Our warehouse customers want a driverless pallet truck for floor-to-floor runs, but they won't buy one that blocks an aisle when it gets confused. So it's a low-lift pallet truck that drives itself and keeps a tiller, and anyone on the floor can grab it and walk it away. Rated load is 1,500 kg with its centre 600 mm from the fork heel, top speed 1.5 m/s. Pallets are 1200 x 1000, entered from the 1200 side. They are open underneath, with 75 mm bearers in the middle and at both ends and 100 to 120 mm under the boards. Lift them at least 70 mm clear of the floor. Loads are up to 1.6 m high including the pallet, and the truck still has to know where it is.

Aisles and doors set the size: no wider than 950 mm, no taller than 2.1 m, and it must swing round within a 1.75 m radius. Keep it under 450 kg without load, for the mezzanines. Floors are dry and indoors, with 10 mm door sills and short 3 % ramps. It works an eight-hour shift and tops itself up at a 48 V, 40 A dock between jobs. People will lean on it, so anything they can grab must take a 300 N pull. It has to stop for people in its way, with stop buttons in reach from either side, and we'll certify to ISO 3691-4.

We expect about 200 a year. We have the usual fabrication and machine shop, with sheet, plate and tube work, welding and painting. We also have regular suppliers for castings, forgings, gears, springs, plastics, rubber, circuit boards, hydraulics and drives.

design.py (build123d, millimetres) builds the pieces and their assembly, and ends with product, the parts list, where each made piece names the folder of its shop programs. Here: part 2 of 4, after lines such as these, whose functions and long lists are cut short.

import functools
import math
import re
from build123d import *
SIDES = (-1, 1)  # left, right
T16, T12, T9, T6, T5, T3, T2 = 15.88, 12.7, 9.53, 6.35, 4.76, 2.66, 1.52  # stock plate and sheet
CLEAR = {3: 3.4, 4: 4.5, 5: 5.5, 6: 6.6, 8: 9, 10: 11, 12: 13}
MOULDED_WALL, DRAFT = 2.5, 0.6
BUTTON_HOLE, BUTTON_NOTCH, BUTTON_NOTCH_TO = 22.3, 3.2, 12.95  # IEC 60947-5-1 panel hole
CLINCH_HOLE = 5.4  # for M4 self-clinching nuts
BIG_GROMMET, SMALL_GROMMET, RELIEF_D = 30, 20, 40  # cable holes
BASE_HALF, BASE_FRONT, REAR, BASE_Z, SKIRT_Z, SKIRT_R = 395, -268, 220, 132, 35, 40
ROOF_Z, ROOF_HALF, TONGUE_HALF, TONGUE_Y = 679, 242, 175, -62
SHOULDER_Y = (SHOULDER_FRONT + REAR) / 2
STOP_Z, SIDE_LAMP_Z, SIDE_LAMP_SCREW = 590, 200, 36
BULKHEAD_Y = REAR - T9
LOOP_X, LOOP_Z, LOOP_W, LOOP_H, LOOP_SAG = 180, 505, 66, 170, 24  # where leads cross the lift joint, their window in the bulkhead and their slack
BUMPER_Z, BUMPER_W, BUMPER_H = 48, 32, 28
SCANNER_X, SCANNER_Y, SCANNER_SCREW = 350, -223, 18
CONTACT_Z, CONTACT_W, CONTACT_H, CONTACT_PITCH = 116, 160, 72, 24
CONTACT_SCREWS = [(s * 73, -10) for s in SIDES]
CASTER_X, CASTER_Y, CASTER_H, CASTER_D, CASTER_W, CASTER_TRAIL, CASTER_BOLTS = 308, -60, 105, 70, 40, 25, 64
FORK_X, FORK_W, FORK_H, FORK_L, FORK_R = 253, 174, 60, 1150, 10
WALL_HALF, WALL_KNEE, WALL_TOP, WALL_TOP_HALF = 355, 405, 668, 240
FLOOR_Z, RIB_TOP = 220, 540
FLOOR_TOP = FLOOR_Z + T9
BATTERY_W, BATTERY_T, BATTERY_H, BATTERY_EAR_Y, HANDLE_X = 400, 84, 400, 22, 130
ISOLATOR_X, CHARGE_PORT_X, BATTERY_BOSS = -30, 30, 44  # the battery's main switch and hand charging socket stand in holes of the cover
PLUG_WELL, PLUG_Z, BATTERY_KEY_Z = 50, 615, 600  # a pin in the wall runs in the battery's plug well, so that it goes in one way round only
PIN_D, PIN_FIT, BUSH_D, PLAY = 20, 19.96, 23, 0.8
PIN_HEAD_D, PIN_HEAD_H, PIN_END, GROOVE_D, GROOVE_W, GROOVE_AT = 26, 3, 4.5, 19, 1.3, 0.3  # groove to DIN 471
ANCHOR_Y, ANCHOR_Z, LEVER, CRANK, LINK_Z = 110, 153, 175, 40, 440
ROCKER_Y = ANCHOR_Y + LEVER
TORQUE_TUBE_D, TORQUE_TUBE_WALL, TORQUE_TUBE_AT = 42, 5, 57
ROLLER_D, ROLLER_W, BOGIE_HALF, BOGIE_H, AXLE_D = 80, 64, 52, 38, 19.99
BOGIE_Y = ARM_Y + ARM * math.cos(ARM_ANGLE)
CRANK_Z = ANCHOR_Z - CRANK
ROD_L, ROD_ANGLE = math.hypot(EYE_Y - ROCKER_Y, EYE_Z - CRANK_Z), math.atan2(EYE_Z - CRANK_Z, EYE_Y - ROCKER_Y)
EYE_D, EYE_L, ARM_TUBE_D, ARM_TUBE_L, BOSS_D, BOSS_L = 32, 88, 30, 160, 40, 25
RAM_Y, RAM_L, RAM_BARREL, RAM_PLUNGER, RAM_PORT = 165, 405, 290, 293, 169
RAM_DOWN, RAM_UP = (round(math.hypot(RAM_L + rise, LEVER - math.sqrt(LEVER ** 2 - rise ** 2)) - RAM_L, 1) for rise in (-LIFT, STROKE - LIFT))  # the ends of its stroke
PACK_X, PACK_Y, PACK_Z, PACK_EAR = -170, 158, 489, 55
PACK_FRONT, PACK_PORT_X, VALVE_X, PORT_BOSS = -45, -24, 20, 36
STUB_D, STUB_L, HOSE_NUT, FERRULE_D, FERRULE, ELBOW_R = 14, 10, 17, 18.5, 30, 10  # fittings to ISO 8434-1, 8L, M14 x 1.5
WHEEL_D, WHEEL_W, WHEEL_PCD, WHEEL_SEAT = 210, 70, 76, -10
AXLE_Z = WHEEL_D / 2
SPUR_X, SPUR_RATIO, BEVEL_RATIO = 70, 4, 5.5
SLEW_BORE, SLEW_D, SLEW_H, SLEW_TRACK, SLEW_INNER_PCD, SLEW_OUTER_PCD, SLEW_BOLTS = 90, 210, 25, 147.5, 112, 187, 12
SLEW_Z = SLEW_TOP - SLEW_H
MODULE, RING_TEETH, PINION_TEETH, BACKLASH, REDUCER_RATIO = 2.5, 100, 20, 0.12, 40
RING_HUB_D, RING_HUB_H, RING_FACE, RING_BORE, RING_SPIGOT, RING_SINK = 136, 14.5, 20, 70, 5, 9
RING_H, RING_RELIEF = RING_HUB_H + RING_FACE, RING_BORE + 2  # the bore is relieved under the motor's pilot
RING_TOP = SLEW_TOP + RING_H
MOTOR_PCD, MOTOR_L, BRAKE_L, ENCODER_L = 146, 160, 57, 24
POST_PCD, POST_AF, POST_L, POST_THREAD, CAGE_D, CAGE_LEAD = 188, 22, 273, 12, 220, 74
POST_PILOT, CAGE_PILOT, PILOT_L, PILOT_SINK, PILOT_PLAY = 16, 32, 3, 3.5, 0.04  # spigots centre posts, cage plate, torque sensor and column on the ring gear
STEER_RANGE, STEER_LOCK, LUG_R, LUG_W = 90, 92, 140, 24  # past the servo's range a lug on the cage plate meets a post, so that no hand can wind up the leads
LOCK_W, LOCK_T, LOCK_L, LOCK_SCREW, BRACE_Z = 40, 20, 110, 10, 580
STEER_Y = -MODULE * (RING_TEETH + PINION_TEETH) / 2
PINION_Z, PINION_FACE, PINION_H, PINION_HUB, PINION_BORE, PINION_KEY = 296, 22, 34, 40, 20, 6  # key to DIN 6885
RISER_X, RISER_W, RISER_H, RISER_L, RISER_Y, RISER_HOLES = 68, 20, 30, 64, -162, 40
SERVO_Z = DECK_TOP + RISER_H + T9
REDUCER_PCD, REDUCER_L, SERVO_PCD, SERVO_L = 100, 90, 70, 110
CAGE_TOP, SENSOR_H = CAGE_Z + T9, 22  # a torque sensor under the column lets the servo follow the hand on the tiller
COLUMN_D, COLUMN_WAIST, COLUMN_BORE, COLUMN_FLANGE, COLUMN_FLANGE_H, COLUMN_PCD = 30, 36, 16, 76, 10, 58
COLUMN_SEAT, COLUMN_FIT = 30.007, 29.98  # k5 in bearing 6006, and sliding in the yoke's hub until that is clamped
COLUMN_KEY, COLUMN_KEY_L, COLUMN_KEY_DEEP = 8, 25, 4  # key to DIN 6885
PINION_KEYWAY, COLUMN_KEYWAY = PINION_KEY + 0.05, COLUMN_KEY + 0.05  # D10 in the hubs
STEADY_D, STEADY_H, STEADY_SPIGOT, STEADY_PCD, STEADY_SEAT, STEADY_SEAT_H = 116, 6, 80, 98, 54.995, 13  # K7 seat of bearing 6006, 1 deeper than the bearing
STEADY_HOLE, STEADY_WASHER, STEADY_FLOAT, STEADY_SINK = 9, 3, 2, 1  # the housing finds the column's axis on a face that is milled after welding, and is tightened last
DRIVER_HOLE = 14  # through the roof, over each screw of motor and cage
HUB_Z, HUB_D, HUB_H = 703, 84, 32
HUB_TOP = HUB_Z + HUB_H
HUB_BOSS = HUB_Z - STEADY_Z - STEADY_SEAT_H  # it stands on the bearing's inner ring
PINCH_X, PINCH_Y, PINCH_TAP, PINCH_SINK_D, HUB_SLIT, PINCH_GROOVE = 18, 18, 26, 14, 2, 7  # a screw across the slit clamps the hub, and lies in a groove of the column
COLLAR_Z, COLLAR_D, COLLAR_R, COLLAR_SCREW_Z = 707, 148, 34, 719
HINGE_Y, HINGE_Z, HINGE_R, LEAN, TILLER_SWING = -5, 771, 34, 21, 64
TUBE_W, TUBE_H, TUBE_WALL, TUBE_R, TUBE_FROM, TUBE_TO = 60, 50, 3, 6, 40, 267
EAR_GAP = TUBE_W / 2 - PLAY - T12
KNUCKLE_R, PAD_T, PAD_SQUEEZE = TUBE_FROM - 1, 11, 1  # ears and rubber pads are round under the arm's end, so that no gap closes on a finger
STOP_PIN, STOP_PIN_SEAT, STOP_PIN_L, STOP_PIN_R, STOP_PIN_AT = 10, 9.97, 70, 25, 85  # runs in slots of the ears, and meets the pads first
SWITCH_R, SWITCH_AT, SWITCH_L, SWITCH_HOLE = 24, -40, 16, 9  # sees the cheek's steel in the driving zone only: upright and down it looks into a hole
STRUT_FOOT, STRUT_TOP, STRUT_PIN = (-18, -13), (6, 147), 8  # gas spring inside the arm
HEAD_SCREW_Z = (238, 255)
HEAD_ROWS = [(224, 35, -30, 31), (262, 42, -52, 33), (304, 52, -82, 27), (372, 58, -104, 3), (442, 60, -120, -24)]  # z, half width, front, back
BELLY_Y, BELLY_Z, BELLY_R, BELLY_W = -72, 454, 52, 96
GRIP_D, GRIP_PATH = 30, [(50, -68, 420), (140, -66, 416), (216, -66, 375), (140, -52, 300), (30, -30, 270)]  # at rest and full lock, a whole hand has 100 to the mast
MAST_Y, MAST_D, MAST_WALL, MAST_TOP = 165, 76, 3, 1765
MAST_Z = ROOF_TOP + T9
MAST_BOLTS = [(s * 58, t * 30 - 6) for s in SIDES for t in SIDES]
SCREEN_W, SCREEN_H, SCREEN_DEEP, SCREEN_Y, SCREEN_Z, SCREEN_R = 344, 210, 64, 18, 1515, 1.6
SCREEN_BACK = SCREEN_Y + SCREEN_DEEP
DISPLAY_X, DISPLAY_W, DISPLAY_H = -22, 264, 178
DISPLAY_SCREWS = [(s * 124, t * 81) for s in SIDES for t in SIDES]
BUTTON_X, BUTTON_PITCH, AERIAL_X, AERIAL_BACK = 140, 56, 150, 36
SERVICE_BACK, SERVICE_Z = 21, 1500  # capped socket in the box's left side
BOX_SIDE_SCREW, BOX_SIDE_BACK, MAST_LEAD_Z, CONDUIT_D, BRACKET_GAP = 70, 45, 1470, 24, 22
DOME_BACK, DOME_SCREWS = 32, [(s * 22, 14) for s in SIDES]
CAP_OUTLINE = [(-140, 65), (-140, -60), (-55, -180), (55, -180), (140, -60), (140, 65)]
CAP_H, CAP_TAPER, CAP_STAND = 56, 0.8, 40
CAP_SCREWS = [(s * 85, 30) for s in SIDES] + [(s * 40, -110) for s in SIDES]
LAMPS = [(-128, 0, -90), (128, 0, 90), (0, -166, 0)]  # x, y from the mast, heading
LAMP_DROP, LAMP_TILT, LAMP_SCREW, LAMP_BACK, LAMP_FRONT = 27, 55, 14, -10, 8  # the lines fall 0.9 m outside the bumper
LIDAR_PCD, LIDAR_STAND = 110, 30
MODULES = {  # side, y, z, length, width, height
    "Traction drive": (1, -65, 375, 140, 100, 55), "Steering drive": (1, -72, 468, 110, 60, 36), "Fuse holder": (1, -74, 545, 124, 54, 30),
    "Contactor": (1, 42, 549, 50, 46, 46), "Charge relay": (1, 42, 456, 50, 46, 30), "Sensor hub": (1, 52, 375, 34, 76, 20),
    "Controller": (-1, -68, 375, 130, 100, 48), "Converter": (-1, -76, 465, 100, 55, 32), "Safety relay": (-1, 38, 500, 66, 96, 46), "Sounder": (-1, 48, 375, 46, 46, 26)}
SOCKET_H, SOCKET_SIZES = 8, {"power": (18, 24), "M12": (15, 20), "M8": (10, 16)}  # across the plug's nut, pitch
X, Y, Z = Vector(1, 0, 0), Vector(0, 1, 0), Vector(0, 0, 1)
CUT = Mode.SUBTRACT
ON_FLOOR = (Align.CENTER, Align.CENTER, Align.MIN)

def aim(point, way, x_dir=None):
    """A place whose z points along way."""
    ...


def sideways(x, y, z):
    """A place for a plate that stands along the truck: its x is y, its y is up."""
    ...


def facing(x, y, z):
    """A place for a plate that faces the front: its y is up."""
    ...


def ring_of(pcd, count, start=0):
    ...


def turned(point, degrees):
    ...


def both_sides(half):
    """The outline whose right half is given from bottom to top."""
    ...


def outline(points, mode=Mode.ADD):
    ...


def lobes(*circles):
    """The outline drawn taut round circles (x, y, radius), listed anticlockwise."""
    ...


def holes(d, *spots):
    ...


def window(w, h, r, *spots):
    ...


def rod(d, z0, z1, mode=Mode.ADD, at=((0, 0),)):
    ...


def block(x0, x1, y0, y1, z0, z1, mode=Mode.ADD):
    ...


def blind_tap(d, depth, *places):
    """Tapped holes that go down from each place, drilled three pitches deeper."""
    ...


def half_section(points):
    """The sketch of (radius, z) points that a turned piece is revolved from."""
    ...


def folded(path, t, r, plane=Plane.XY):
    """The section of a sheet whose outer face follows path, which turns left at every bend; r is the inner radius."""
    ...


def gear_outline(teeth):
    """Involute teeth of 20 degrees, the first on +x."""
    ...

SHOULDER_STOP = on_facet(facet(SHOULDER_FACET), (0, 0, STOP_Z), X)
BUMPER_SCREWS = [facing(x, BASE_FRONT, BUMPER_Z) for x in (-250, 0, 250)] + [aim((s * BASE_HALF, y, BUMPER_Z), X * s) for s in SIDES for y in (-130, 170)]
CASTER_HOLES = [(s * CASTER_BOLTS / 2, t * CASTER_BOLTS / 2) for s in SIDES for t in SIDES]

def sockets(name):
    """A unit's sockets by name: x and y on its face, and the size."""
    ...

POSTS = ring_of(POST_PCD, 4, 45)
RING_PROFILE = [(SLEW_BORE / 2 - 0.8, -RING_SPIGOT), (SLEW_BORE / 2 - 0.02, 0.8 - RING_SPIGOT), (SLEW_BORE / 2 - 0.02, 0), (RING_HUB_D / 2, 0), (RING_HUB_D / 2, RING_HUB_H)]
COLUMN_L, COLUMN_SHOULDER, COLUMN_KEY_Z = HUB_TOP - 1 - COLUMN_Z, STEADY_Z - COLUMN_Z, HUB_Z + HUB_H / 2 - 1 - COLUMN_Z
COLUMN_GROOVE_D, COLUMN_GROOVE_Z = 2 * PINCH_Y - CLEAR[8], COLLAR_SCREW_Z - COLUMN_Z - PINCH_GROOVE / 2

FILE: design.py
COLUMN_PROFILE = [(COLUMN_FLANGE / 2, 0), (COLUMN_FLANGE / 2, COLUMN_FLANGE_H), (COLUMN_WAIST / 2 + 2, COLUMN_FLANGE_H), (COLUMN_WAIST / 2, COLUMN_FLANGE_H + 2),
                  (COLUMN_WAIST / 2, COLUMN_SHOULDER), (COLUMN_SEAT / 2, COLUMN_SHOULDER), (COLUMN_SEAT / 2, COLUMN_SHOULDER + STEADY_SEAT_H),
                  (COLUMN_FIT / 2, COLUMN_SHOULDER + STEADY_SEAT_H + 1), (COLUMN_FIT / 2, COLUMN_L - 1), (COLUMN_D / 2 - 1, COLUMN_L)]
STEADY_PROFILE = [(STEADY_SPIGOT / 2 - 1, -12), (STEADY_SPIGOT / 2, -11), (STEADY_SPIGOT / 2, 0), (STEADY_D / 2, 0), (STEADY_D / 2, STEADY_H)]
STEADY_BORE = [(STEADY_SEAT / 2 + 0.6, STEADY_H), (STEADY_SEAT / 2, STEADY_H - 0.6), (STEADY_SEAT / 2, STEADY_H - STEADY_SEAT_H - 1), (25, STEADY_H - STEADY_SEAT_H - 1), (25, -12)]


def spigot(hole):
    """The profile of a spigot under z = 0, from its tip to its shoulder."""
    r = (hole - PILOT_PLAY) / 2
    return [(r - 0.5, -PILOT_L), (r, 0.5 - PILOT_L), (r, 0)]


def make_ring_gear():
    with BuildPart() as gear:
        extrude(Pos(0, 0, RING_HUB_H) * gear_outline(RING_TEETH), RING_FACE, dir=Z)
        revolve(half_section([(0, -RING_SPIGOT), *RING_PROFILE, (0, RING_HUB_H)]), Axis.Z)
        revolve(half_section([(0, -RING_SPIGOT), (RING_BORE / 2, -RING_SPIGOT), (RING_BORE / 2, RING_H - 0.8), (RING_BORE / 2 + 0.8, RING_H), (0, RING_H)]), Axis.Z, mode=CUT)
        rod(RING_RELIEF, -RING_SPIGOT, RING_H - RING_SINK, CUT)
        rod(CLEAR[8], 0, RING_H, CUT, ring_of(SLEW_INNER_PCD, SLEW_BOLTS))
        rod(14, RING_H - RING_SINK, RING_H, CUT, ring_of(SLEW_INNER_PCD, SLEW_BOLTS))
        rod(8, RING_HUB_H, RING_H, CUT, ring_of(MOTOR_PCD, 4, 45))
        rod(POST_THREAD, RING_HUB_H, RING_H, CUT, POSTS)
        rod(POST_PILOT, RING_H - PILOT_SINK, RING_H, CUT, POSTS)
    return gear.part


def make_pinion():
    with BuildPart() as pinion:
        extrude(gear_outline(PINION_TEETH), PINION_FACE, dir=Z)
        rod(PINION_HUB, PINION_FACE, PINION_H)
        Hole(PINION_BORE / 2)
        block(0, PINION_BORE / 2 + 2.8, -PINION_KEYWAY / 2, PINION_KEYWAY / 2, 0, PINION_H, CUT)
        with Locations(aim((0, 0, (PINION_FACE + PINION_H) / 2), -X)):
            rod(6, 0, PINION_HUB, CUT)
    return pinion.part


def make_servo_riser():
    with BuildPart() as riser:
        Box(RISER_W, RISER_L, RISER_H)
        with GridLocations(0, RISER_HOLES, 1, 2):
            Hole(CLEAR[8] / 2)
    return riser.part


def make_servo_plate():
    with BuildPart() as plate:
        with BuildSketch():
            RectangleRounded(2 * RISER_X + 32, 92, 6)
            holes(CAGE_D, (0, -STEER_Y))  # room for the cage's posts; the reducer's flange bridges the narrow web
            holes(70.3)
            holes(6, *ring_of(REDUCER_PCD, 4, 45))
            holes(10, *((s * RISER_X, RISER_Y - STEER_Y + t * RISER_HOLES / 2) for s in SIDES for t in SIDES))  # wide, to set the backlash
        extrude(amount=T9)
    return plate.part


def make_cage_post():
    with BuildPart() as post:
        with BuildSketch():
            RegularPolygon(POST_AF / 2, 6, major_radius=False)
        extrude(amount=POST_L)
        end = [(0, -PILOT_L), *spigot(POST_PILOT), (0, 0)]
        revolve(half_section(end), Axis.Z)
        revolve(half_section([(r, POST_L - z) for r, z in end]), Axis.Z)
        blind_tap(POST_THREAD, 28, Pos(0, 0, POST_L + PILOT_L), aim((0, 0, -PILOT_L), -Z))
    return post.part


def make_cage_plate():
    with BuildPart() as plate:
        with BuildSketch():
            Circle(CAGE_D / 2)
            Rectangle(LUG_W, LUG_R, align=(Align.CENTER, Align.MAX))
            holes(CLEAR[POST_THREAD], *POSTS)
            holes(CLEAR[8], *ring_of(COLUMN_PCD, 4))
            holes(CAGE_PILOT)
            holes(RELIEF_D, *ring_of(2 * CAGE_LEAD, 4))
        extrude(amount=T9)
        rod(POST_PILOT, 0, PILOT_SINK, CUT, POSTS)
    return plate.part


def make_lock_post():  # hangs under the roof
    with BuildPart() as post:
        Box(LOCK_W, LOCK_T, LOCK_L, align=(Align.CENTER, Align.CENTER, Align.MAX))
        blind_tap(8, 18, *(Pos(t * LOCK_SCREW, 0) for t in SIDES))
        blind_tap(6, 14, aim((LOCK_W / 2, 0, BRACE_Z - ROOF_Z), X))
    return post.part


def make_column():
    with BuildPart() as column:
        revolve(half_section([(COLUMN_BORE / 2, -PILOT_L), *spigot(CAGE_PILOT), *COLUMN_PROFILE, (COLUMN_BORE / 2, COLUMN_L)]), Axis.Z)
        with BuildSketch(Plane.XZ):
            with Locations((COLUMN_GROOVE_D / 2, COLUMN_GROOVE_Z)):
                Rectangle(2, PINCH_GROOVE, align=Align.MIN)
        revolve(axis=Axis.Z, mode=CUT)
        rod(CLEAR[8], 0, COLUMN_FLANGE_H, CUT, ring_of(COLUMN_PCD, 4, 45))
        with BuildSketch(Plane.YZ.offset(COLUMN_D / 2 - COLUMN_KEY_DEEP)):
            with Locations((0, COLUMN_KEY_Z)):
                SlotOverall(COLUMN_KEY_L, COLUMN_KEY, rotation=90)
        extrude(amount=6, mode=CUT)
    return column.part


def make_steady_housing():
    with BuildPart() as housing:
        revolve(half_section(STEADY_PROFILE + STEADY_BORE), Axis.Z)
        rod(STEADY_HOLE, 0, STEADY_H, CUT, ring_of(STEADY_PCD, 4, 45))
    return housing.part


# ---------------------------------------------------------------- tiller

STRUT_SPOT, SWITCH_SPOT, STOP_SPOT = turned(STRUT_FOOT, LEAN), turned((SWITCH_R, 0), SWITCH_AT), turned((STOP_PIN_R, 0), STOP_PIN_AT)


def make_yoke_hub():
    middle = COLLAR_SCREW_Z - HUB_Z
    with BuildPart() as hub:
        rod(HUB_D, 0, HUB_H)
        rod(COLUMN_WAIST, -HUB_BOSS, 0)
        Hole(COLUMN_D / 2)
        chamfer(hub.edges().group_by(Axis.Z)[0], 0.5)
        block(0, COLUMN_D / 2 + 3.3, -COLUMN_KEYWAY / 2, COLUMN_KEYWAY / 2, -HUB_BOSS, HUB_H, CUT)
        block(-HUB_SLIT / 2, HUB_SLIT / 2, 0, HUB_D, -HUB_BOSS, HUB_H, CUT)
        with Locations(sideways(0, PINCH_Y, middle)):
            rod(CLEAR[8], 0, HUB_D, CUT)
            rod(PINCH_SINK_D, PINCH_X, HUB_D, CUT)
        blind_tap(8, PINCH_TAP, sideways(0, PINCH_Y, middle))
        blind_tap(5, 14, *(aim((s * HUB_D / 2, 0, middle), X * s) for s in SIDES))
    return hub.part


def knuckle(bore, pin_hole, short=0):
    """The round of an ear or pad about the hinge, with the slot whose ends stop the arm upright and down."""
    foot, half, inset = HUB_TOP - HINGE_Z, STOP_PIN / 2 + 0.3, math.degrees((short + 0.3) / STOP_PIN_R)
    start, swing = STOP_PIN_AT + LEAN + inset, TILLER_SWING - 2 * inset
    with BuildSketch() as side:
        Circle(KNUCKLE_R)
        split(bisect_by=Plane.XZ.offset(-foot), keep=Keep.BOTTOM)
        outline(both_sides([(21, foot), (21, 0)]))
        with BuildLine():
            inner, outer = CenterArc((0, 0), STOP_PIN_R - half, start, swing), CenterArc((0, 0), STOP_PIN_R + half, start, swing)
            TangentArc(inner @ 0, outer @ 0, tangent=-(inner % 0))
            TangentArc(inner @ 1, outer @ 1, tangent=inner % 1)
        make_face(mode=CUT)
        holes(bore)
        holes(pin_hole, STRUT_SPOT)
    return side.sketch


def make_yoke_ear():
    with BuildPart() as ear:
        extrude(knuckle(BUSH_D, STRUT_PIN), T12)
        rod(8, 0, T12, CUT, [SWITCH_SPOT])  # M8 x 1
    return ear.part


def make_knuckle_pad():
    with BuildPart() as pad:
        extrude(knuckle(PIN_D + 1, STRUT_PIN + 1, PAD_SQUEEZE), PAD_T)
        rod(17, 0, PAD_T, CUT, [SWITCH_SPOT])
    return pad.part


COLLAR_H, COLLAR_BORE = HUB_TOP - COLLAR_Z, HUB_D / 2 + 0.2
COLLAR_DRAFT = COLLAR_H * math.tan(math.radians(DRAFT))
COLLAR_SLEEVE = COLLAR_BORE + COLLAR_DRAFT + MOULDED_WALL


def collar_section(hollow=True):
    """A dome that hangs on a sleeve round the yoke's hub."""
    r, crown = COLLAR_D / 2, COLLAR_BORE + 8
    with BuildSketch(Plane.XZ) as section:
        with BuildLine():
            RadiusArc((r, 0), (crown, COLLAR_H), -COLLAR_R)
            if hollow:
                under_crown = COLLAR_H - MOULDED_WALL
                Polyline((crown, COLLAR_H), (COLLAR_BORE, COLLAR_H), (COLLAR_BORE + COLLAR_DRAFT, 0), (COLLAR_SLEEVE - COLLAR_DRAFT, 0), (COLLAR_SLEEVE, under_crown), (crown - 0.5, under_crown))
                RadiusArc((crown - 0.5, under_crown), (r - MOULDED_WALL, 0), COLLAR_R - MOULDED_WALL)
                Line((r - MOULDED_WALL, 0), (r, 0))
            else:
                Polyline((crown, COLLAR_H), (0, COLLAR_H), (0, 0), (r, 0))
        make_face()
    return section.sketch


def make_collar():
    with BuildPart() as collar:
        revolve(collar_section(), Axis.Z)
        with Locations(*(aim((0, 0, COLLAR_SCREW_Z - COLLAR_Z), X * s) for s in SIDES)):
            rod(CLEAR[5], 0, COLLAR_D, CUT)
            rod(10, COLLAR_SLEEVE + 1, COLLAR_D, CUT)
        with Locations(sideways(0, PINCH_Y, COLLAR_SCREW_Z - COLLAR_Z)):
            rod(PINCH_SINK_D, 0, COLLAR_D, CUT)  # way for the hub's pinch screw
    return collar.part


def make_tiller_arm():
    with BuildPart() as arm:
        with BuildSketch(Plane.XY.offset(TUBE_FROM)):
            RectangleRounded(TUBE_W, TUBE_H, TUBE_R)
            RectangleRounded(TUBE_W - 2 * TUBE_WALL, TUBE_H - 2 * TUBE_WALL, TUBE_R - TUBE_WALL, mode=CUT)
        extrude(amount=TUBE_TO - TUBE_FROM)
        with Locations(sideways(0, *STRUT_TOP)):
            Hole(STRUT_PIN / 2)
        with Locations(*(aim((0, 0, z), Y) for z in HEAD_SCREW_Z)):
            rod(CLEAR[5], 0, TUBE_H, CUT)
    return arm.part


def make_head_pad():  # welded into the arm, it takes the head's screws
    with BuildPart() as pad:
        with BuildSketch():
            with Locations((0, sum(HEAD_SCREW_Z) / 2)):
                RectangleRounded(20, 36, 3)
            holes(5, *((0, z) for z in HEAD_SCREW_Z))
        extrude(amount=T6)
    return pad.part


def make_tiller_cheek():
    with BuildPart() as cheek:
        with BuildSketch():
            lobes((0, 0, HINGE_R), (0, 82, 14))
            holes(PIN_D)
            holes(STOP_PIN_SEAT, STOP_SPOT)
            holes(SWITCH_HOLE, *(turned(SWITCH_SPOT, -LEAN - swing) for swing in (0, TILLER_SWING)))
        extrude(amount=T6)
    return cheek.part


# ---------------------------------------------------------------- mast

def make_mast_flange():
    with BuildPart() as flange:
        with BuildSketch():
            RectangleRounded(160, 106, 16)
            holes(64)
            holes(CLEAR[10], *MAST_BOLTS)
        extrude(amount=T9)
    return flange.part


def make_mast_post():
    with BuildPart() as post:
        rod(MAST_D, 0, MAST_TOP - MAST_Z)
        Hole(MAST_D / 2 - MAST_WALL)
        with Locations(facing(0, 0, MAST_LEAD_Z - MAST_Z)):
            rod(CONDUIT_D, 0, MAST_D, CUT)  # the screen's leads
    return post.part


def make_mast_gusset():
    with BuildPart() as gusset:
        with BuildSketch():
            outline([(0, 6), (6, 0), (38, 0), (38, 10), (6, 76), (0, 76)])
        extrude(amount=T6)
    return gusset.part


def make_screen_bracket():
    post, foot = MAST_Y - math.sqrt((MAST_D / 2) ** 2 - BRACKET_GAP ** 2) - SCREEN_BACK, -SCREEN_H / 2 - 1
    with BuildPart() as bracket:
        with BuildSketch():
            outline([(0, 20), (0, foot - 8), (post - 4, foot - 50), (post, foot - 50), (post, 20)])
        extrude(amount=T5)
    return bracket.part


def make_screen_back():  # its outer face at z = 0, its flanges toward the screen
    half = SCREEN_W / 2 - T2
    with BuildPart() as back:
        extrude(folded([(-half, 28), (-half, 0), (half, 0), (half, 28)], T3, 3, Plane.XZ), SCREEN_H / 2 - T2 - 2, both=True)
        rod(CONDUIT_D, 0, T3, CUT, [(0, MAST_LEAD_Z - SCREEN_Z)])
        with Locations(*(sideways(0, t * BOX_SIDE_SCREW, SCREEN_DEEP - BOX_SIDE_BACK) for t in SIDES)):
            Hole(CLINCH_HOLE / 2)
    return back.part


def make_screen_box():  # its front at z = 0
    w, h, edge = SCREEN_W / 2, SCREEN_H / 2, SCREEN_R + T2 + 0.5
    with BuildPart() as box:
        extrude(folded(both_sides([(w, -SCREEN_DEEP), (w, 0)]), T2, SCREEN_R, Plane.XZ), h - edge, both=True)
        extrude(folded(both_sides([(h, -SCREEN_DEEP), (h, 0)]), T2, SCREEN_R, Plane.YZ), w - edge, both=True)
        with BuildSketch():
            with Locations((DISPLAY_X, 0)):
                RectangleRounded(DISPLAY_W - 30, DISPLAY_H - 30, 2)
                with Locations(*DISPLAY_SCREWS):
                    Circle(CLEAR[4] / 2)
            with Locations(*((BUTTON_X, k * BUTTON_PITCH) for k in (-1, 0, 1))):
                Circle(BUTTON_HOLE / 2)
            with Locations((BUTTON_X, 0), (BUTTON_X, -BUTTON_PITCH)):  # key switch and reset button can't turn
                Rectangle(BUTTON_NOTCH, BUTTON_NOTCH_TO, align=(Align.CENTER, Align.MIN))
        extrude(amount=-T2, mode=CUT)
        with Locations(*(sideways(0, t * BOX_SIDE_SCREW, -BOX_SIDE_BACK) for t in SIDES)):
            Hole(CLEAR[4] / 2)
        with Locations(aim((-w, SERVICE_Z - SCREEN_Z, -SERVICE_BACK), -X)):
            rod(BUTTON_HOLE, -3, 1, CUT)
        with Locations(aim((0, h, 0), Y, X)):  # in the top: aerials and obstacle lidar
            rod(8.4, -3, 1, CUT, [(s * AERIAL_X, AERIAL_BACK) for s in SIDES])
            rod(CLEAR[4], -3, 1, CUT, [(x, DOME_BACK + y) for x, y in DOME_SCREWS])
            rod(14, -3, 1, CUT, [(0, DOME_BACK + 12)])
    return box.part


def cap_outline(size, inset, z):
    with BuildSketch(Plane.XY.offset(z)) as plan:
        outline([(x * size, y * size) for x, y in CAP_OUTLINE])
        fillet(plan.vertices(), 30)
        if inset:
            offset(amount=-inset)
    return plan.sketch


LAMP_PLACES = [Pos(x, y, 0) * Rot(0, 0, heading) for x, y, heading in LAMPS]
LAMP_SCREWS = [place * Pos(t * LAMP_SCREW, 0) for place in LAMP_PLACES for t in SIDES]


def make_head_plate():
    with BuildPart() as plate:
        extrude(cap_outline(1, 0, 0), T5)
        rod(40, 0, T5, CUT)
        rod(CLEAR[6], 0, T5, CUT, ring_of(LIDAR_PCD, 3, 30))
        rod(CLEAR[4], 0, T5, CUT, CAP_SCREWS)
        with Locations(*LAMP_SCREWS):
            rod(CLEAR[5], 0, T5, CUT)
        with Locations(*LAMP_PLACES):
            rod(14, 0, T5, CUT, [(0, (LAMP_DROP + T5 / 2) / math.tan(math.radians(LAMP_TILT)))])  # for the leads
    return plate.part


def cap_form(inset):
    """The cap as a solid; inset by the wall it is the room inside."""
    with BuildPart() as form:
        loft([cap_outline(1, inset, 0), cap_outline(1 - (1 - CAP_TAPER) * (1 - inset / CAP_H), inset, CAP_H - inset)], ruled=True)
        fillet(form.edges().group_by(Axis.Z)[-1], 5 - inset)
    return form.part


def make_mast_cap():
    with BuildPart() as cap:
        add(cap_form(0))
        add(cap_form(MOULDED_WALL), mode=CUT)
        rod(84, 0, CAP_H, CUT)
        boss = CAP_H - CAP_STAND - 1
        with Locations(*((x, y, CAP_STAND) for x, y in CAP_SCREWS)):  # bosses for heat-set inserts
            Cone(4.2, 4.2 + boss * math.tan(math.radians(DRAFT)), boss, align=ON_FLOOR)
            Cone(2.5, 2.2, boss - 2, align=ON_FLOOR, mode=CUT)
            rod(5, 0, 6.5, CUT)
    return cap.part


# ---------------------------------------------------------------- bought: fasteners and bearings

@functools.cache
def cap_screw(d, length):  # ISO 4762
    head, key = {3: (5.5, 2.5), 4: (7, 3), 5: (8.5, 4), 6: (10, 5), 8: (13, 6), 10: (16, 8), 12: (18, 10)}[d]
    with BuildPart() as screw:
        rod(head, 0, d)
        rod(d, -length, 0)
        with BuildSketch(Plane.XY.offset(d)):
            RegularPolygon(key / 2, 6, major_radius=False)
        extrude(amount=-0.55 * d, mode=CUT)
    return screw.part


@functools.cache
def button_screw(d, length):  # ISO 7380
    head, key = {4: (7.6, 2.5), 5: (9.5, 3), 6: (10.5, 4), 8: (14, 5)}[d]
    with BuildPart() as screw:
        rod(head, 0, 0.55 * d)
        fillet(screw.edges().group_by(Axis.Z)[-1], 0.45 * d)
        rod(d, -length, 0)
        with BuildSketch(Plane.XY.offset(0.55 * d)):
            RegularPolygon(key / 2, 6, major_radius=False)
        extrude(amount=-0.35 * d, mode=CUT)
    return screw.part


@functools.cache
def set_screw(d, length):  # ISO 4026
    with BuildPart() as screw:
        rod(d, -length, 0)
        with BuildSketch():
            RegularPolygon(d / 4, 6, major_radius=False)
        extrude(amount=-0.5 * d, mode=CUT)
    return screw.part


@functools.cache
def stud(d, length):  # DIN 976, grade 8.8
    with BuildPart() as threaded:
        rod(d, -length, 0)
    return threaded.part


@functools.cache
def washer(bore, d, t):
    with BuildPart() as ring:
        rod(d, 0, t)
        Hole(bore / 2)
    return ring.part


@functools.cache
def hexagon(bore, flats, high):
    with BuildPart() as nut:
        with BuildSketch():
            RegularPolygon(flats / 2, 6, major_radius=False)
            holes(bore)
        extrude(amount=high)
    return nut.part


@functools.cache
def bush(length):  # ISO 3547, with its oversize; about its middle
    with BuildPart() as wrapped:
        Cylinder(BUSH_D / 2 + 0.03, length)
        chamfer(wrapped.edges().filter_by(GeomType.CIRCLE), 0.4)
        Hole(PIN_D / 2 + 0.02)
    return wrapped.part


def parallel_key(w, h, length):  # DIN 6885 A
    with BuildPart() as key:
        with BuildSketch():
            SlotOverall(length, w)
        extrude(amount=h)
    return key.part


def make_insert():
    with BuildPart() as insert:
        rod(5, -6, 0)
        Hole(2)
    return insert.part


def dowel(d, length):  # ISO 2338
    with BuildPart() as parallel:
        rod(d, 0, length)
        chamfer(parallel.edges().filter_by(GeomType.CIRCLE), d / 10)
    return parallel.part


def make_clinch_nut():  # M4, its shank under z = 0
    with BuildPart() as nut:
        rod(7.9, 0, 2)
        rod(CLINCH_HOLE, -0.9, 0)
        Hole(2)
    return nut.part


def make_cap_pillar():
    with BuildPart() as pillar:
        with BuildSketch():
            RegularPolygon(3.5, 6, major_radius=False)
        extrude(amount=CAP_STAND)
        rod(4, CAP_STAND, CAP_STAND + 8)
        rod(4, 0, 10, CUT)
    return pillar.part


def grommet(hole, *bores):
    """A rubber bush that is pushed into a plate from z = 0 down; bores are (x, y, diameter)."""
    with BuildPart() as rubber:
        rod(hole + 6, 0, 2)
        rod(hole + 0.6, -T12, 0)
        for x, y, d in bores or [(0, 0, hole - 4)]:
            rod(d, -T12, 2, CUT, [(x, y)])
    return rubber.part


def make_edge_guard():  # pushed into its window from z = 0 down
    with BuildPart() as guard:
        for grow, depth in ((3, 2), (0.3, -T9)):
            with BuildSketch():
                RectangleRounded(LOOP_W + 2 * grow, LOOP_H + 2 * grow, 12 + grow)
                window(LOOP_W - 4, LOOP_H - 4, 10, (0, 0))
            extrude(amount=depth)
    return guard.part


def make_roof_plug():
    with BuildPart() as plug:
        rod(DRIVER_HOLE + 4, 0, 1.5)
        rod(DRIVER_HOLE + 0.6, -8, 0)
        rod(DRIVER_HOLE - 4, -8, 0, CUT)
    return plug.part


def make_tube_plug():
    with BuildPart() as plug:
        rod(TORQUE_TUBE_D, 0, 3)
        rod(TORQUE_TUBE_D - 2 * TORQUE_TUBE_WALL + 0.6, -12, 0)
        rod(TORQUE_TUBE_D - 3 * TORQUE_TUBE_WALL, -12, 0, CUT)
    return plug.part


def make_circlip():  # DIN 471, 20 x 1.2
    with BuildPart() as clip:
        with BuildSketch():
            with Locations((0, 0.5)):
                Circle(GROOVE_D / 2 + 2.1)
            with Locations((0, -9.5)):
                Rectangle(11.6, 7)
            holes(GROOVE_D)
            Rectangle(3.6, 20, align=(Align.CENTER, Align.MAX), mode=CUT)
            holes(2, (-3.8, -10.9), (3.8, -10.9))
        extrude(amount=1.2)
    return clip.part


def make_slewing_outer_ring():
    track, mid = SLEW_TRACK / 2 + 0.1, SLEW_H / 2
    with BuildPart() as ring:
        revolve(half_section([(track, 0), (SLEW_D / 2, 0), (SLEW_D / 2, SLEW_H), (track, SLEW_H), (track, mid + 7), (track + 7, mid), (track, mid - 7)]), Axis.Z)
        rod(CLEAR[8], 0, SLEW_H, CUT, ring_of(SLEW_OUTER_PCD, SLEW_BOLTS))
        rod(14, 0, 8.6, CUT, ring_of(SLEW_OUTER_PCD, SLEW_BOLTS))
    return ring.part


def make_slewing_inner_ring():
    track, mid = SLEW_TRACK / 2, SLEW_H / 2
    with BuildPart() as ring:
        revolve(half_section([(track, 0), (SLEW_BORE / 2, 0), (SLEW_BORE / 2, SLEW_H), (track, SLEW_H), (track, mid + 7), (track + 7, mid), (track, mid - 7)]), Axis.Z)
        rod(CLEAR[8], 0, SLEW_H, CUT, ring_of(SLEW_INNER_PCD, SLEW_BOLTS))
    return ring.part


def make_rod_end():  # ISO 12240-4, M20 x 1.5; its stud along -z
    with BuildPart() as body:
        Cylinder(25, 18, rotation=(90, 0, 0))
        fillet(body.edges().filter_by(GeomType.CIRCLE), 2.5)
        rod(20, -78, -21)
        Sphere(17.5, mode=CUT)
    return body.part


def make_rod_end_ball():
    with BuildPart() as ball:
        Sphere(17.46)
        Box(40, 40, BOSS_L, mode=Mode.INTERSECT)
        Hole(PIN_D / 2)
    return ball.part


# ---------------------------------------------------------------- bought: wheels

def make_load_roller():
    with BuildPart() as roller:
        Cylinder(ROLLER_D / 2, ROLLER_W)
        fillet(roller.edges().filter_by(GeomType.CIRCLE), 4)
        Hole(29)
    return roller.part


def make_roller_core():
    with BuildPart() as core:
        Cylinder(29, ROLLER_W)
        Hole(21)
        rod(46.985, ROLLER_W / 2 - 14, ROLLER_W, CUT)  # M7 seats of bearings 6204
        rod(46.985, -ROLLER_W, 14 - ROLLER_W / 2, CUT)
    return core.part


def make_caster_plate():
    with BuildPart() as plate:
        with BuildSketch():
            RectangleRounded(84, 84, 8)
            holes(CLEAR[8], *CASTER_HOLES)
        extrude(amount=-5)
        rod(64, -12, -5)
        rod(16, -22, -12)
        rod(26, -25, -22)
    return plate.part


def make_caster_fork():
    axle = (CASTER_TRAIL, CASTER_D / 2 - CASTER_H)
    with BuildPart() as fork:
        with BuildSketch(Plane.YZ):
            lobes((*axle, 13), (22, -21, 0), (-22, -21, 0))
        extrude(amount=CASTER_W / 2 + 5, both=True)
        block(-CASTER_W / 2 - PLAY, CASTER_W / 2 + PLAY, -50, 50, -CASTER_H, 0, CUT)
        rod(68, -21.9, -12.1)
        rod(16.1, -22, -12, CUT)
        with Locations(sideways(0, *axle)):
            Cylinder(6, CASTER_W + 18)
    return fork.part


def make_caster_wheel():
    with BuildPart() as wheel:
        Cylinder(CASTER_D / 2, CASTER_W)
        fillet(wheel.edges().filter_by(GeomType.CIRCLE), 5)
        Hole(6.05)
    return wheel.part


def make_drive_tyre():
    with BuildPart() as tyre:
        Cylinder(WHEEL_D / 2, WHEEL_W)
        fillet(tyre.edges().filter_by(GeomType.CIRCLE), 8)
        Hole(85)
    return tyre.part


def make_drive_rim():
    with BuildPart() as rim:
        Cylinder(85, WHEEL_W)
        rod(150, WHEEL_SEAT, WHEEL_W, CUT)
        rod(150, -WHEEL_W, WHEEL_SEAT - 12, CUT)
        Hole(25)
        rod(CLEAR[10], -WHEEL_W, 0, CUT, ring_of(WHEEL_PCD, 5))
    return rim.part


# ---------------------------------------------------------------- bought: drive unit

AXLE_DROP = AXLE_Z - SLEW_Z


def make_gearbox():  # its flange at z = 0
    with BuildPart() as case:
        with BuildSketch(Plane.XY.offset(-4)):
            lobes((0, 0, 70), (SPUR_X, 0, 62))
        extrude(amount=-37)
        rod(140, -4, 0)
        rod(SLEW_BORE - 0.04, 0, 12)
        with BuildSketch(Plane.YZ.offset(42)):
            lobes((0, AXLE_DROP, 75), (42, -40, 0), (-42, -40, 0))
        extrude(amount=58)
        with Locations(sideways(0, 0, AXLE_DROP)):
            rod(90, 5, 42)
            rod(62, 5, 54, CUT)
            rod(136, 56, 93, CUT)
            rod(50, 54, 56, CUT)
        rod(34.1, -17, 12, CUT)
        rod(55.1, -10.1, 3.1, CUT)
        rod(30, -36, -17, CUT)
        rod(114, -36, -18, CUT, [(SPUR_X, 0)])
        rod(24.1, AXLE_DROP + 50, -8, CUT, [(SPUR_X, 0)])
        rod(8, -16, 0, CUT, ring_of(SLEW_INNER_PCD, SLEW_BOLTS))
    return case.part


def make_input_pinion():
    with BuildPart() as pinion:
        rod(2 * SPUR_X / (SPUR_RATIO + 1) - 0.5, -35.8, -16.8)
        rod(34, -16.8, 45)
        rod(55, -10, 3)  # its ball bearing
        rod(19, 12, 45, CUT)
        block(0, 12.3, -3, 3, 12, 45, CUT)
    return pinion.part


def make_countershaft():
    with BuildPart() as shaft:
        rod(2 * SPUR_X * SPUR_RATIO / (SPUR_RATIO + 1) - 0.5, -35.8, -18.2)
        rod(24, AXLE_DROP + 44, -35)
        rod(16, -19, -8.2)
    return shaft.part


def make_wheel_shaft():
    with BuildPart() as shaft:
        rod(49.95, WHEEL_SEAT - 8, WHEEL_SEAT)
        rod(100, WHEEL_SEAT, 4.5)
        rod(35, 4, 84)
        rod(24 * BEVEL_RATIO, SPUR_X + 12.5, 92.5)  # crown wheel
        rod(10, WHEEL_SEAT, 5, CUT, ring_of(WHEEL_PCD, 5))
    return shaft.part


def make_traction_motor():
    with BuildPart() as motor:
        rod(160, 0, 10)
        rod(RING_BORE - 0.04, -4, 0)
        rod(128, 10, MOTOR_L)
        with Locations((0, 0, MOTOR_L / 2)):
            with PolarLocations(64, 24):
                Box(6, 6, MOTOR_L - 50, mode=CUT)  # cooling flutes
        block(-24, 24, 56, 88, MOTOR_L - 55, MOTOR_L - 8)  # terminal box
        rod(114, 18, MOTOR_L - 18, CUT)
        rod(20.1, -4, MOTOR_L, CUT)
        rod(CLEAR[8], 0, 10, CUT, ring_of(MOTOR_PCD, 4, 45))
    return motor.part


def make_traction_rotor():
    end = SLEW_Z + 13 - RING_TOP
    with BuildPart() as rotor:
        rod(19, end, -10)
        block(0, 12, -3, 3, end + 2, end + 28)  # key
        rod(20, -10, MOTOR_L + 30)
        rod(30, 18.2, MOTOR_L - 18.2)
        rod(68, 35, MOTOR_L - 35)
        rod(10, MOTOR_L, MOTOR_L + BRAKE_L + 14)
    return rotor.part


def make_brake():
    with BuildPart() as brake:
        rod(128, 0, 9)
        rod(10, 9, 18.4, at=ring_of(112, 3, 90))
        rod(128, 18.4, BRAKE_L)
        chamfer(brake.edges().group_by(Axis.Z)[-1], 2)
        Hole(19)
    return brake.part


def make_encoder():
    with BuildPart() as encoder:
        rod(58, 0, ENCODER_L)
        fillet(encoder.edges().group_by(Axis.Z)[-1], 3)
        rod(10.1, 0, 16, CUT)
        block(-38, -26, -7, 7, 5, 19)
    return encoder.part

def make_torque_sensor():
    with BuildPart() as sensor:
        revolve(half_section([(COLUMN_BORE / 2, -PILOT_L), *spigot(CAGE_PILOT), (COLUMN_FLANGE / 2, 0), (COLUMN_FLANGE / 2, SENSOR_H), (COLUMN_BORE / 2, SENSOR_H)]), Axis.Z)
        rod(CAGE_PILOT, SENSOR_H - PILOT_SINK, SENSOR_H, CUT)
        rod(8, 0, 13, CUT, ring_of(COLUMN_PCD, 4))
        rod(8, SENSOR_H - 13, SENSOR_H, CUT, ring_of(COLUMN_PCD, 4, 45))
        with Locations(sideways(COLUMN_FLANGE / 2, 0, SENSOR_H / 2)):
            rod(10, -2, SOCKET_H)  # M8 socket
    return sensor.part


def make_steering_reducer():
    with BuildPart() as reducer:
        with BuildSketch():
            RectangleRounded(82, 82, 4)
            holes(CLEAR[6], *ring_of(REDUCER_PCD, 4, 45))
        extrude(amount=10)
        rod(70, -2, 0)
        rod(80, 10, REDUCER_L)
        rod(64, 24, 74, CUT)
        rod(PINION_BORE + 0.1, -2, 24, CUT)
        rod(24.1, 74, REDUCER_L, CUT)
        rod(42.1, 76.9, 86.1, CUT)
        rod(4, REDUCER_L - 10, REDUCER_L, CUT, ring_of(SERVO_PCD, 4, 45))
    return reducer.part


def make_sun_gear():
    with BuildPart() as sun:
        rod(12, 50.5, 60)
        rod(24, 60, REDUCER_L - 1)
        rod(42, 77, 86)  # its ball bearing
        rod(14, REDUCER_L - 26, REDUCER_L, CUT)
        block(0, 9.3, -2.5, 2.5, REDUCER_L - 26, REDUCER_L, CUT)
    return sun.part


def make_steering_servo():
    with BuildPart() as servo:
        Box(60, 60, SERVO_L, align=ON_FLOOR)
        chamfer(servo.edges().filter_by(Axis.Z), 16)
        block(-30, 30, -30, 30, 0, 8)
        rod(CLEAR[4], 0, 8, CUT, ring_of(SERVO_PCD, 4, 45))
        block(30, 42, -10, 10, 70, 94)
        rod(34, 12, 80, CUT)
        rod(14.1, 0, 96, CUT)
    return servo.part


def make_steering_rotor():
    with BuildPart() as rotor:
        rod(14, -25, 94)
        block(0, 9, -2.5, 2.5, -23, -3)  # key
        rod(33, 12.2, 79.8)
    return rotor.part


PINION_KEY_Z = PINION_Z + 15


def make_steering_shaft():
    with BuildPart() as shaft:
        rod(PINION_BORE - 0.02, PINION_Z - SERVO_Z, 25)
        rod(62, 24.2, 50)  # planet carrier
        with BuildSketch(Plane.YZ.offset(PINION_BORE / 2 - 3.5)):
            with Locations((0, PINION_KEY_Z - SERVO_Z)):
                SlotOverall(25, PINION_KEY, rotation=90)
        extrude(amount=5, mode=CUT)
    return shaft.part


# ---------------------------------------------------------------- bought: hydraulics and gas spring

PACK_PORT = facing(PACK_X + PACK_PORT_X, PACK_Y + PACK_FRONT, PACK_Z)
HOSE_TOP = (PACK_PORT * Pos(0, -ELBOW_R - FERRULE, HOSE_NUT + ELBOW_R)).position
BARREL_PORT = aim((0, 0, RAM_PORT), (HOSE_TOP.X, HOSE_TOP.Y - RAM_Y, 0), Z) * Pos(0, 0, PORT_BOSS)


def make_ram_barrel():
    with BuildPart() as barrel:
        Cylinder(20, BOSS_L, rotation=(0, 90, 0))
        block(-BOSS_L / 2, BOSS_L / 2, -17, 17, 0, 25)
        rod(50, 25, RAM_BARREL)
        with Locations(BARREL_PORT):  # the hose burst valve sits in the port
            rod(24, -PORT_BOSS, 0)
            rod(STUB_D, 0, STUB_L)
        rod(40.1, RAM_L + RAM_DOWN - RAM_PLUNGER, RAM_BARREL, CUT)
        Cylinder(PIN_D / 2 + 0.02, 40, rotation=(0, 90, 0), mode=CUT)
    return barrel.part


def make_ram_plunger():
    with BuildPart() as plunger:
        Cylinder(20, BOSS_L, rotation=(0, 90, 0))
        block(-BOSS_L / 2, BOSS_L / 2, -15, 15, -28, 0)
        rod(40, -RAM_PLUNGER, -28)
        Cylinder(PIN_D / 2 + 0.02, 40, rotation=(0, 90, 0), mode=CUT)
    return plunger.part


PACK_BOLTS = [(-s * PACK_EAR, s * 80) for s in SIDES]


def make_power_pack():
    back = BULKHEAD_Y - PACK_Y
    with BuildPart() as pack:
        block(-42, 42, PACK_FRONT, back, -22, 22)  # manifold with the gear pump
        with BuildSketch(Plane.XZ.offset(-back)):
            lobes((*PACK_BOLTS[0], 8), (*PACK_BOLTS[1], 8))
            Rectangle(84, 130)
            holes(CLEAR[8], *PACK_BOLTS)
        extrude(amount=6)
        with Locations(facing(PACK_PORT_X, PACK_FRONT, 0)):
            rod(STUB_D, 0, STUB_L)  # pressure port
        with Locations(facing(VALVE_X, PACK_FRONT, 0)):
            rod(30, 0, 22)  # lowering valve
        add([make_pump_motor(), make_oil_tank()], mode=CUT)
    return pack.part


def make_pump_motor():
    with BuildPart() as motor:
        rod(80, 22, 150)
        fillet(motor.edges().group_by(Axis.Z)[-1], 8)
        block(-20, 20, -28, 8, 150, 166)  # start solenoid
        rod(50, 17, 22)
        block(-30, 30, -30, 30, 12, 17)  # flange
    return motor.part


def make_oil_tank():
    with BuildPart() as tank:
        block(-44, 44, -48, 42, -142, -22)
        fillet(tank.edges().filter_by(Axis.Z) + tank.edges().group_by(Axis.Z)[0], 14)
        rod(50, -22, -17)
        block(-30, 30, -30, 30, -17, -12)  # flange
    return tank.part


def make_hose_end():  # its nut bears at z = 0
    with BuildPart() as fitting:
        add(hexagon(STUB_D, 17, HOSE_NUT))
        rod(STUB_D, STUB_L, HOSE_NUT)
        rod(FERRULE_D, HOSE_NUT, HOSE_NUT + FERRULE)
    return fitting.part


def make_hose_elbow():
    with BuildPart() as fitting:
        add(hexagon(STUB_D, 17, HOSE_NUT))
        rod(STUB_D, STUB_L, HOSE_NUT)
        with BuildSketch(Plane.XY.offset(HOSE_NUT)):
            Circle(4)
        revolve(axis=Axis((0, -ELBOW_R, HOSE_NUT), X), revolution_arc=90)
        with Locations(facing(0, -ELBOW_R, HOSE_NUT + ELBOW_R)):
            rod(FERRULE_D, 0, FERRULE)
    return fitting.part


def make_gas_spring_tube():  # hangs from its eye
    with BuildPart() as tube:
        Cylinder(8, 10, rotation=(0, 90, 0))
        rod(8, -16, 0)
        rod(18, -96, -14)
        rod(8.1, -96, -22, CUT)
        Cylinder(STRUT_PIN / 2 + 0.05, 12, rotation=(0, 90, 0), mode=CUT)
    return tube.part


def make_gas_spring_rod():
    with BuildPart() as piston:
        Cylinder(8, 10, rotation=(0, 90, 0))
        rod(8, 0, 102)
        Cylinder(STRUT_PIN / 2 + 0.05, 12, rotation=(0, 90, 0), mode=CUT)
    return piston.part


# ---------------------------------------------------------------- bought: tiller head

THROTTLE, BELLY_FOOT = (-76, 448), 440
KEYPAD = aim((0, -91, 334), (0, -0.95, -0.31), X)


def make_tiller_head():
    half = HEAD_ROWS[-1][1]
    with BuildPart() as head:
        for z, w, front, back in HEAD_ROWS:
            with BuildSketch(Plane.XY.offset(z)):
                with Locations((0, (front + back) / 2)):
                    RectangleRounded(2 * w, back - front, 0.3 * w)
        loft()
        with BuildPart() as crown:
            with Locations(sideways(0, BELLY_Y, BELLY_Z - 4)):
                Cylinder(BELLY_R - 6, 2 * half + 4)
            fillet(crown.edges().filter_by(GeomType.CIRCLE), 9)
        for s in SIDES:
            with BuildLine() as loop:
                FilletPolyline(*((s * x, y, z) for x, y, z in GRIP_PATH), radius=32)
            with BuildSketch(Plane(loop.wire() @ 0, z_dir=loop.wire() % 0)):
                Circle(GRIP_D / 2)
            sweep(path=loop.wire())
        block(-BELLY_W / 2, BELLY_W / 2, -140, 0, BELLY_FOOT, 530, CUT)
        with BuildSketch():
            RectangleRounded(TUBE_W + 0.4, TUBE_H, TUBE_R)
        extrude(amount=TUBE_TO, mode=CUT)
        rod(16, TUBE_TO, TUBE_TO + 12, CUT, [(0, 4)])  # CAN socket
        with Locations(*(aim((0, 0, z), Y) for z in HEAD_SCREW_Z)):
            rod(CLEAR[5], 0, 50, CUT)
            rod(11, TUBE_H / 2 + 4, 50, CUT)
        with Locations(KEYPAD):
            block(-26, 26, -14, 14, -4, 12, CUT)
            rod(22, -8, 8, at=[(0, -30)])  # key lock
    return head.part


def make_belly_button():
    with BuildPart() as button:
        with Locations(sideways(0, BELLY_Y, BELLY_Z)):
            Cylinder(BELLY_R, BELLY_W)
        fillet(button.edges().filter_by(GeomType.CIRCLE), 12)
        split(bisect_by=Plane.XY.offset(BELLY_FOOT))
    return button.part


def make_throttle():
    with BuildPart() as wing:
        with BuildSketch():
            lobes((0, 0, 12), (30, 0, 7))
            lobes((0, 0, 12), (-30, 0, 7))
        extrude(amount=40)
        fillet(wing.edges().group_by(Axis.Z)[-1], 4)
    return wing.part


def make_tiller_switch():  # M8 x 1, its lock nut bears at z = 0 and it looks along -z
    with BuildPart() as switch:
        add(hexagon(8, 13, 3))
        rod(8, -T12, SWITCH_L - T12)
    return switch.part


def make_tiller_display():
    with BuildPart() as display:
        block(-26, 26, -14, 14, -4, 4)
    return display.part


# ---------------------------------------------------------------- bought: electrics

def make_battery():
    top = WALL_TOP + T3 - FLOOR_TOP
    with BuildPart() as battery:
        Box(BATTERY_W, BATTERY_T, BATTERY_H, align=ON_FLOOR)
        fillet(battery.edges().filter_by(Axis.Y), 6)
        block(-FORK_X - 12, FORK_X + 12, BATTERY_EAR_Y - 14, BATTERY_EAR_Y + 14, RIB_TOP - FLOOR_TOP, RIB_TOP - FLOOR_TOP + 4)
        rod(CLEAR[6], 0, BATTERY_H, CUT, [(s * FORK_X, BATTERY_EAR_Y) for s in SIDES])
        with Locations(*((s * HANDLE_X, 0, BATTERY_H) for s in SIDES)):  # a handle for each hand
            block(-60, 60, -8, 8, 0, 35)
            block(-50, 50, -8, 8, 0, 25, CUT)
        rod(BATTERY_BOSS, BATTERY_H, top, at=[(ISOLATOR_X, 0), (CHARGE_PORT_X, 0)])
        rod(36, top, top + 4, at=[(ISOLATOR_X, 0), (CHARGE_PORT_X, 0)])  # the switch's knob and the socket's cap
        block(ISOLATOR_X - 18, ISOLATOR_X + 18, -4, 4, top, top + 16)
        with Locations((LOOP_X, PLUG_WELL - BATTERY_T / 2, PLUG_Z - FLOOR_TOP)):
            block(-26, 40, -PLUG_WELL, 0, -BATTERY_H, 0, CUT)
            block(-16, 16, -28, -10, -20, 0)  # keyed power socket
    return battery.part


def module(name, fins=0):
    """A cased unit on a foot with two screw holes, with keyed sockets on its face."""
    length, width, high = MODULES[name][3:]
    with BuildPart() as case:
        Box(length, width, high, align=ON_FLOOR)
        fillet(case.edges().filter_by(Axis.Z), 20 if name == "Sounder" else 3)
        Box(length + 24, min(width, 40), 3, align=ON_FLOOR)
        rod(CLEAR[4], 0, 3, CUT, [(t * (length / 2 + 6), 0) for t in SIDES])
        with BuildSketch(Plane.XY.offset(high)):
            for x, y, d in sockets(name).values():
                with Locations((x, y)):
                    Circle(d / 2)
                holes(2, (x, y + d / 2))
        extrude(amount=SOCKET_H)
        if fins:
            with Locations(*((0, t * (width / 2 - 5 - 7 * k), high) for t in SIDES for k in range(fins))):
                Box(length, 4, 20, mode=CUT)
    return case.part


def make_bumper():
    half, front = BASE_HALF + BUMPER_W, BASE_FRONT - BUMPER_W
    with BuildPart() as strip:
        extrude(folded([(-half, REAR), (-half, front), (half, front), (half, REAR)], BUMPER_W, SKIRT_R + T5, Plane.XY.offset(BUMPER_Z)), BUMPER_H / 2, both=True)
        fillet(strip.edges().filter_by(Axis.X).group_by(Axis.Y)[0], 12)
        with Locations(*BUMPER_SCREWS):
            rod(CLEAR[5], -1, BUMPER_W, CUT)
            rod(12, 6, BUMPER_W + 1, CUT)
    return strip.part


def make_scanner():  # hangs from z = 0
    with BuildPart() as scanner:
        block(-28, 28, -28, 28, -32, 0)
        fillet(scanner.edges().filter_by(Axis.Z), 8)
        with Locations((0, 0, -66)):
            Cone(23, 27, 34, align=ON_FLOOR)
        rod(5, -10, 0, CUT, [(t * SCANNER_SCREW, 0) for t in SIDES])
    return scanner.part


def make_contact_block():
    with BuildPart() as body:
        with BuildSketch():
            RectangleRounded(CONTACT_W, CONTACT_H, 5)
            holes(CLEAR[5], *CONTACT_SCREWS)
        extrude(amount=10)
        strip = make_contact_strip()
        with Locations(*((0, CONTACT_PITCH * k, 10) for k in (-1, 0, 1))):
            add(strip, mode=CUT)
    return body.part


def make_contact_strip():
    with BuildPart() as strip:
        Box(132, 14, 3, align=ON_FLOOR)
        chamfer(strip.edges().group_by(Axis.Z)[-1], 1)
        block(-60, 60, -3, 3, -3, 0)
        block(-60, 60, -6, 6, -5, -3)  # its foot is moulded into the block
    return strip.part


def make_photocell():  # M18 x 1, its lock nut bears at z = 0 and it looks along -z
    with BuildPart() as cell:
        rod(18, -9, 34)
        with BuildSketch():
            RegularPolygon(12, 6, major_radius=False)
        extrude(amount=4)
        rod(12, 34, 42)  # M12 plug
    return cell.part


def make_side_lamp():
    with BuildPart() as lamp:
        with BuildSketch():
            SlotOverall(58, 26)
        extrude(amount=11)
        fillet(lamp.edges().group_by(Axis.Z)[-1], 5)
        with BuildSketch():
            SlotOverall(88, 30)
            holes(CLEAR[4], *((t * SIDE_LAMP_SCREW, 0) for t in SIDES))
        extrude(amount=4)
    return lamp.part


def switch_body(bezel, high, barrel, lug=True):  # IEC 60947-5-1, 22 mm; its bezel bears at z = 0
    with BuildPart() as body:
        rod(bezel, 0, high)
        fillet(body.edges().group_by(Axis.Z)[-1], 1.2)
        rod(22, -barrel, 0)
        if lug:
            block(-1.5, 1.5, 0, 12.5, -1.5, 0)
    return body.part


def contact_blocks(barrel, length, deep, *middles):
    """The carrier that clips on a switch's barrel behind the panel, with its blocks side by side."""
    with BuildPart() as contacts:
        block(-15, 15, -15, 15, -barrel - 6, -barrel)
        for x in middles:
            block(x - 4.85, x + 4.85, -length / 2, length / 2, -deep, -barrel - 6)
    return contacts.part


def make_stop_head():
    with BuildPart() as head:
        rod(40, 20, 39)
        fillet(head.edges().group_by(Axis.Z)[-1], 9)
        rod(18, 11, 20)
    return head.part


def make_mode_key():
    with BuildPart() as key:
        rod(19, 9, 10.5)
        block(-1, 1, -4, 4, 9, 24)
        with BuildSketch(Plane.YZ):
            with Locations((0, 32)):
                RectangleRounded(24, 20, 7)
        extrude(amount=1, both=True)
    return key.part


def make_reset_lens():
    with BuildPart() as lens:
        rod(22.5, 10, 11)
        fillet(lens.edges().group_by(Axis.Z)[-1], 0.8)
    return lens.part


def make_touchscreen():
    with BuildPart() as screen:
        with BuildSketch():
            RectangleRounded(DISPLAY_W, DISPLAY_H, 6)
        extrude(amount=8)
        chamfer(screen.edges().group_by(Axis.Z)[-1], 1.5)
        block(16 - DISPLAY_W / 2, DISPLAY_W / 2 - 16, 16 - DISPLAY_H / 2, DISPLAY_H / 2 - 16, -24, 0)
        block(-110.5, 110.5, -69.5, 69.5, 6, 8, CUT)
        rod(4, 0, 6.5, CUT, DISPLAY_SCREWS)
    return screen.part


def make_screen_glass():  # 10.1 inch
    with BuildPart() as glass:
        block(-109, 109, -68, 68, 6, 7.5)
    return glass.part


def make_aerial():
    with BuildPart() as aerial:
        revolve(half_section([(0, -10), (4, -10), (4, 0), (7.5, 0), (7.5, 34), (6, 40), (5, 196), (3, 200), (0, 200)]), Axis.Z)
    return aerial.part


def make_obstacle_lidar():
    with BuildPart() as lidar:
        Box(65, 62, 52, align=ON_FLOOR)
        fillet(lidar.edges().filter_by(Axis.Z), 14)
        chamfer(lidar.edges().group_by(Axis.Z)[-1], 3)
        rod(4, 0, 8, CUT, DOME_SCREWS)
    return lidar.part


def make_lidar_dome():
    with BuildPart() as dome:
        rod(54, 52, 94)
        fillet(dome.edges().group_by(Axis.Z)[-1], 24)
    return dome.part


def make_navigation_lidar():
    with BuildPart() as lidar:
        revolve(half_section([(0, 0), (40, 0), (40, 52), (36, 54), (36, 86), (40, 88), (40, 96), (36, 100), (0, 100)]), Axis.Z)
        with BuildSketch():
            for spot in ring_of(LIDAR_PCD, 3, 30):
                lobes((0, 0, 24), (*spot, 8))
            holes(CLEAR[6], *ring_of(LIDAR_PCD, 3, 30))
        extrude(amount=4)
    return lidar.part


LAMP_AXIS = Pos(0, 0, -LAMP_DROP) * Rot(90 + LAMP_TILT, 0, 0)


def make_projector_bracket():  # hangs from z = 0; its two screws clamp the lamp at its tilt
    with BuildPart() as stirrup:
        with BuildSketch(Plane.YZ):
            lobes((0, -LAMP_DROP, 9), (9, 0, 0), (-9, 0, 0))
        extrude(amount=27, both=True)
        block(-24, 24, -9, 9, -2 * LAMP_DROP, -5, CUT)
        with Locations(*(aim((0, 0, -LAMP_DROP), X * s) for s in SIDES)):
            rod(5, 16, 27)
            rod(9, 27, 31)
        rod(5, -5, 0, CUT, [(t * LAMP_SCREW, 0) for t in SIDES])
    return stirrup.part


def make_line_projector():  # shines along z
    with BuildPart() as lamp:
        rod(46, LAMP_BACK, LAMP_FRONT)
        with Locations(*(aim((0, 0, 0), X * s) for s in SIDES)):
            rod(12, 16, 24)
            rod(5, 16, 24, CUT)
    return lamp.part


def make_projector_lens():
    with BuildPart() as lens:
        rod(44, LAMP_FRONT, LAMP_FRONT + 16)
        fillet(lens.edges().group_by(Axis.Z)[-1], 13)
    return lens.part


def make_pallet():  # 1200 x 1000 with an open bottom; its boards lie on z = 0
    with BuildPart() as pallet:
        with GridLocations(0, 225, 1, 5):
            Box(1200, 100, 20, align=ON_FLOOR)
        with GridLocations(562.5, 0, 3, 1):
            Box(75, 1000, 120, align=(Align.CENTER, Align.CENTER, Align.MAX))
    return pallet.part


# ---------------------------------------------------------------- places

def straddle(x, y, z, gap, t):
    """Two plates of thickness t, each gap from x."""
    return [sideways(x - gap - t, y, z), sideways(x + gap, y, z)]


def level(z, spots):
    return [Pos(x, y, z) for x, y in spots]


def under(z, spots):
    return [Pos(x, y, z) * Rot(180, 0, 0) for x, y in spots]


def on(place, *point):
    return (place * Pos(*point)).position


def each(places, piece):
    return [place * piece for place in places]


FORKS = [s * FORK_X for s in SIDES]
TILLER = Pos(0, HINGE_Y, HINGE_Z) * Rot(LEAN, 0, 0)
STRUT_LEAN = Rot(-math.degrees(math.atan2(STRUT_TOP[0] - STRUT_FOOT[0], STRUT_TOP[1] - STRUT_FOOT[1])), 0, 0)
STRUT_LOW, STRUT_HIGH = (TILLER * Pos(0, *end) * STRUT_LEAN for end in (STRUT_FOOT, STRUT_TOP))
SCREEN = facing(0, SCREEN_Y, SCREEN_Z)
SCREEN_TOP = SCREEN_Z + SCREEN_H / 2
MAST_HEAD = Pos(0, MAST_Y, MAST_TOP)
STEER = Pos(0, STEER_Y, 0) * Rot(0, 0, 180 / PINION_TEETH)
SHOULDERS = [Pos(0, SHOULDER_Y, 0) * Rot(0, 0, 90 - 90 * s) for s in SIDES]
STOPS = [place * SHOULDER_STOP for place in SHOULDERS] + [SCREEN * Pos(BUTTON_X, BUTTON_PITCH)]
MODE_SWITCH, RESET_BUTTON = SCREEN * Pos(BUTTON_X, 0), SCREEN * Pos(BUTTON_X, -BUTTON_PITCH)
SERVICE_SOCKET = aim((-SCREEN_W / 2, SCREEN_Y + SERVICE_BACK, SERVICE_Z), -X)
TILLER_SWITCH = aim((EAR_GAP, HINGE_Y + SWITCH_SPOT[0], HINGE_Z + SWITCH_SPOT[1]), -X)
RAM_FOOT = Pos(0, RAM_Y, ANCHOR_Z)
RODS = [sideways(x, ROCKER_Y, CRANK_Z) * Rot(0, 0, math.degrees(ROD_ANGLE)) for x in FORKS]  # x runs along each push rod
ROLLERS = [sideways(x, BOGIE_Y + t * BOGIE_HALF, ROLLER_D / 2) for x in FORKS for t in SIDES]
ROLLER_BEARINGS = [place * Pos(0, 0, z) for place in ROLLERS for z in (-ROLLER_W / 2, ROLLER_W / 2 - 14)]
WHEEL = sideways(0, 0, AXLE_Z)
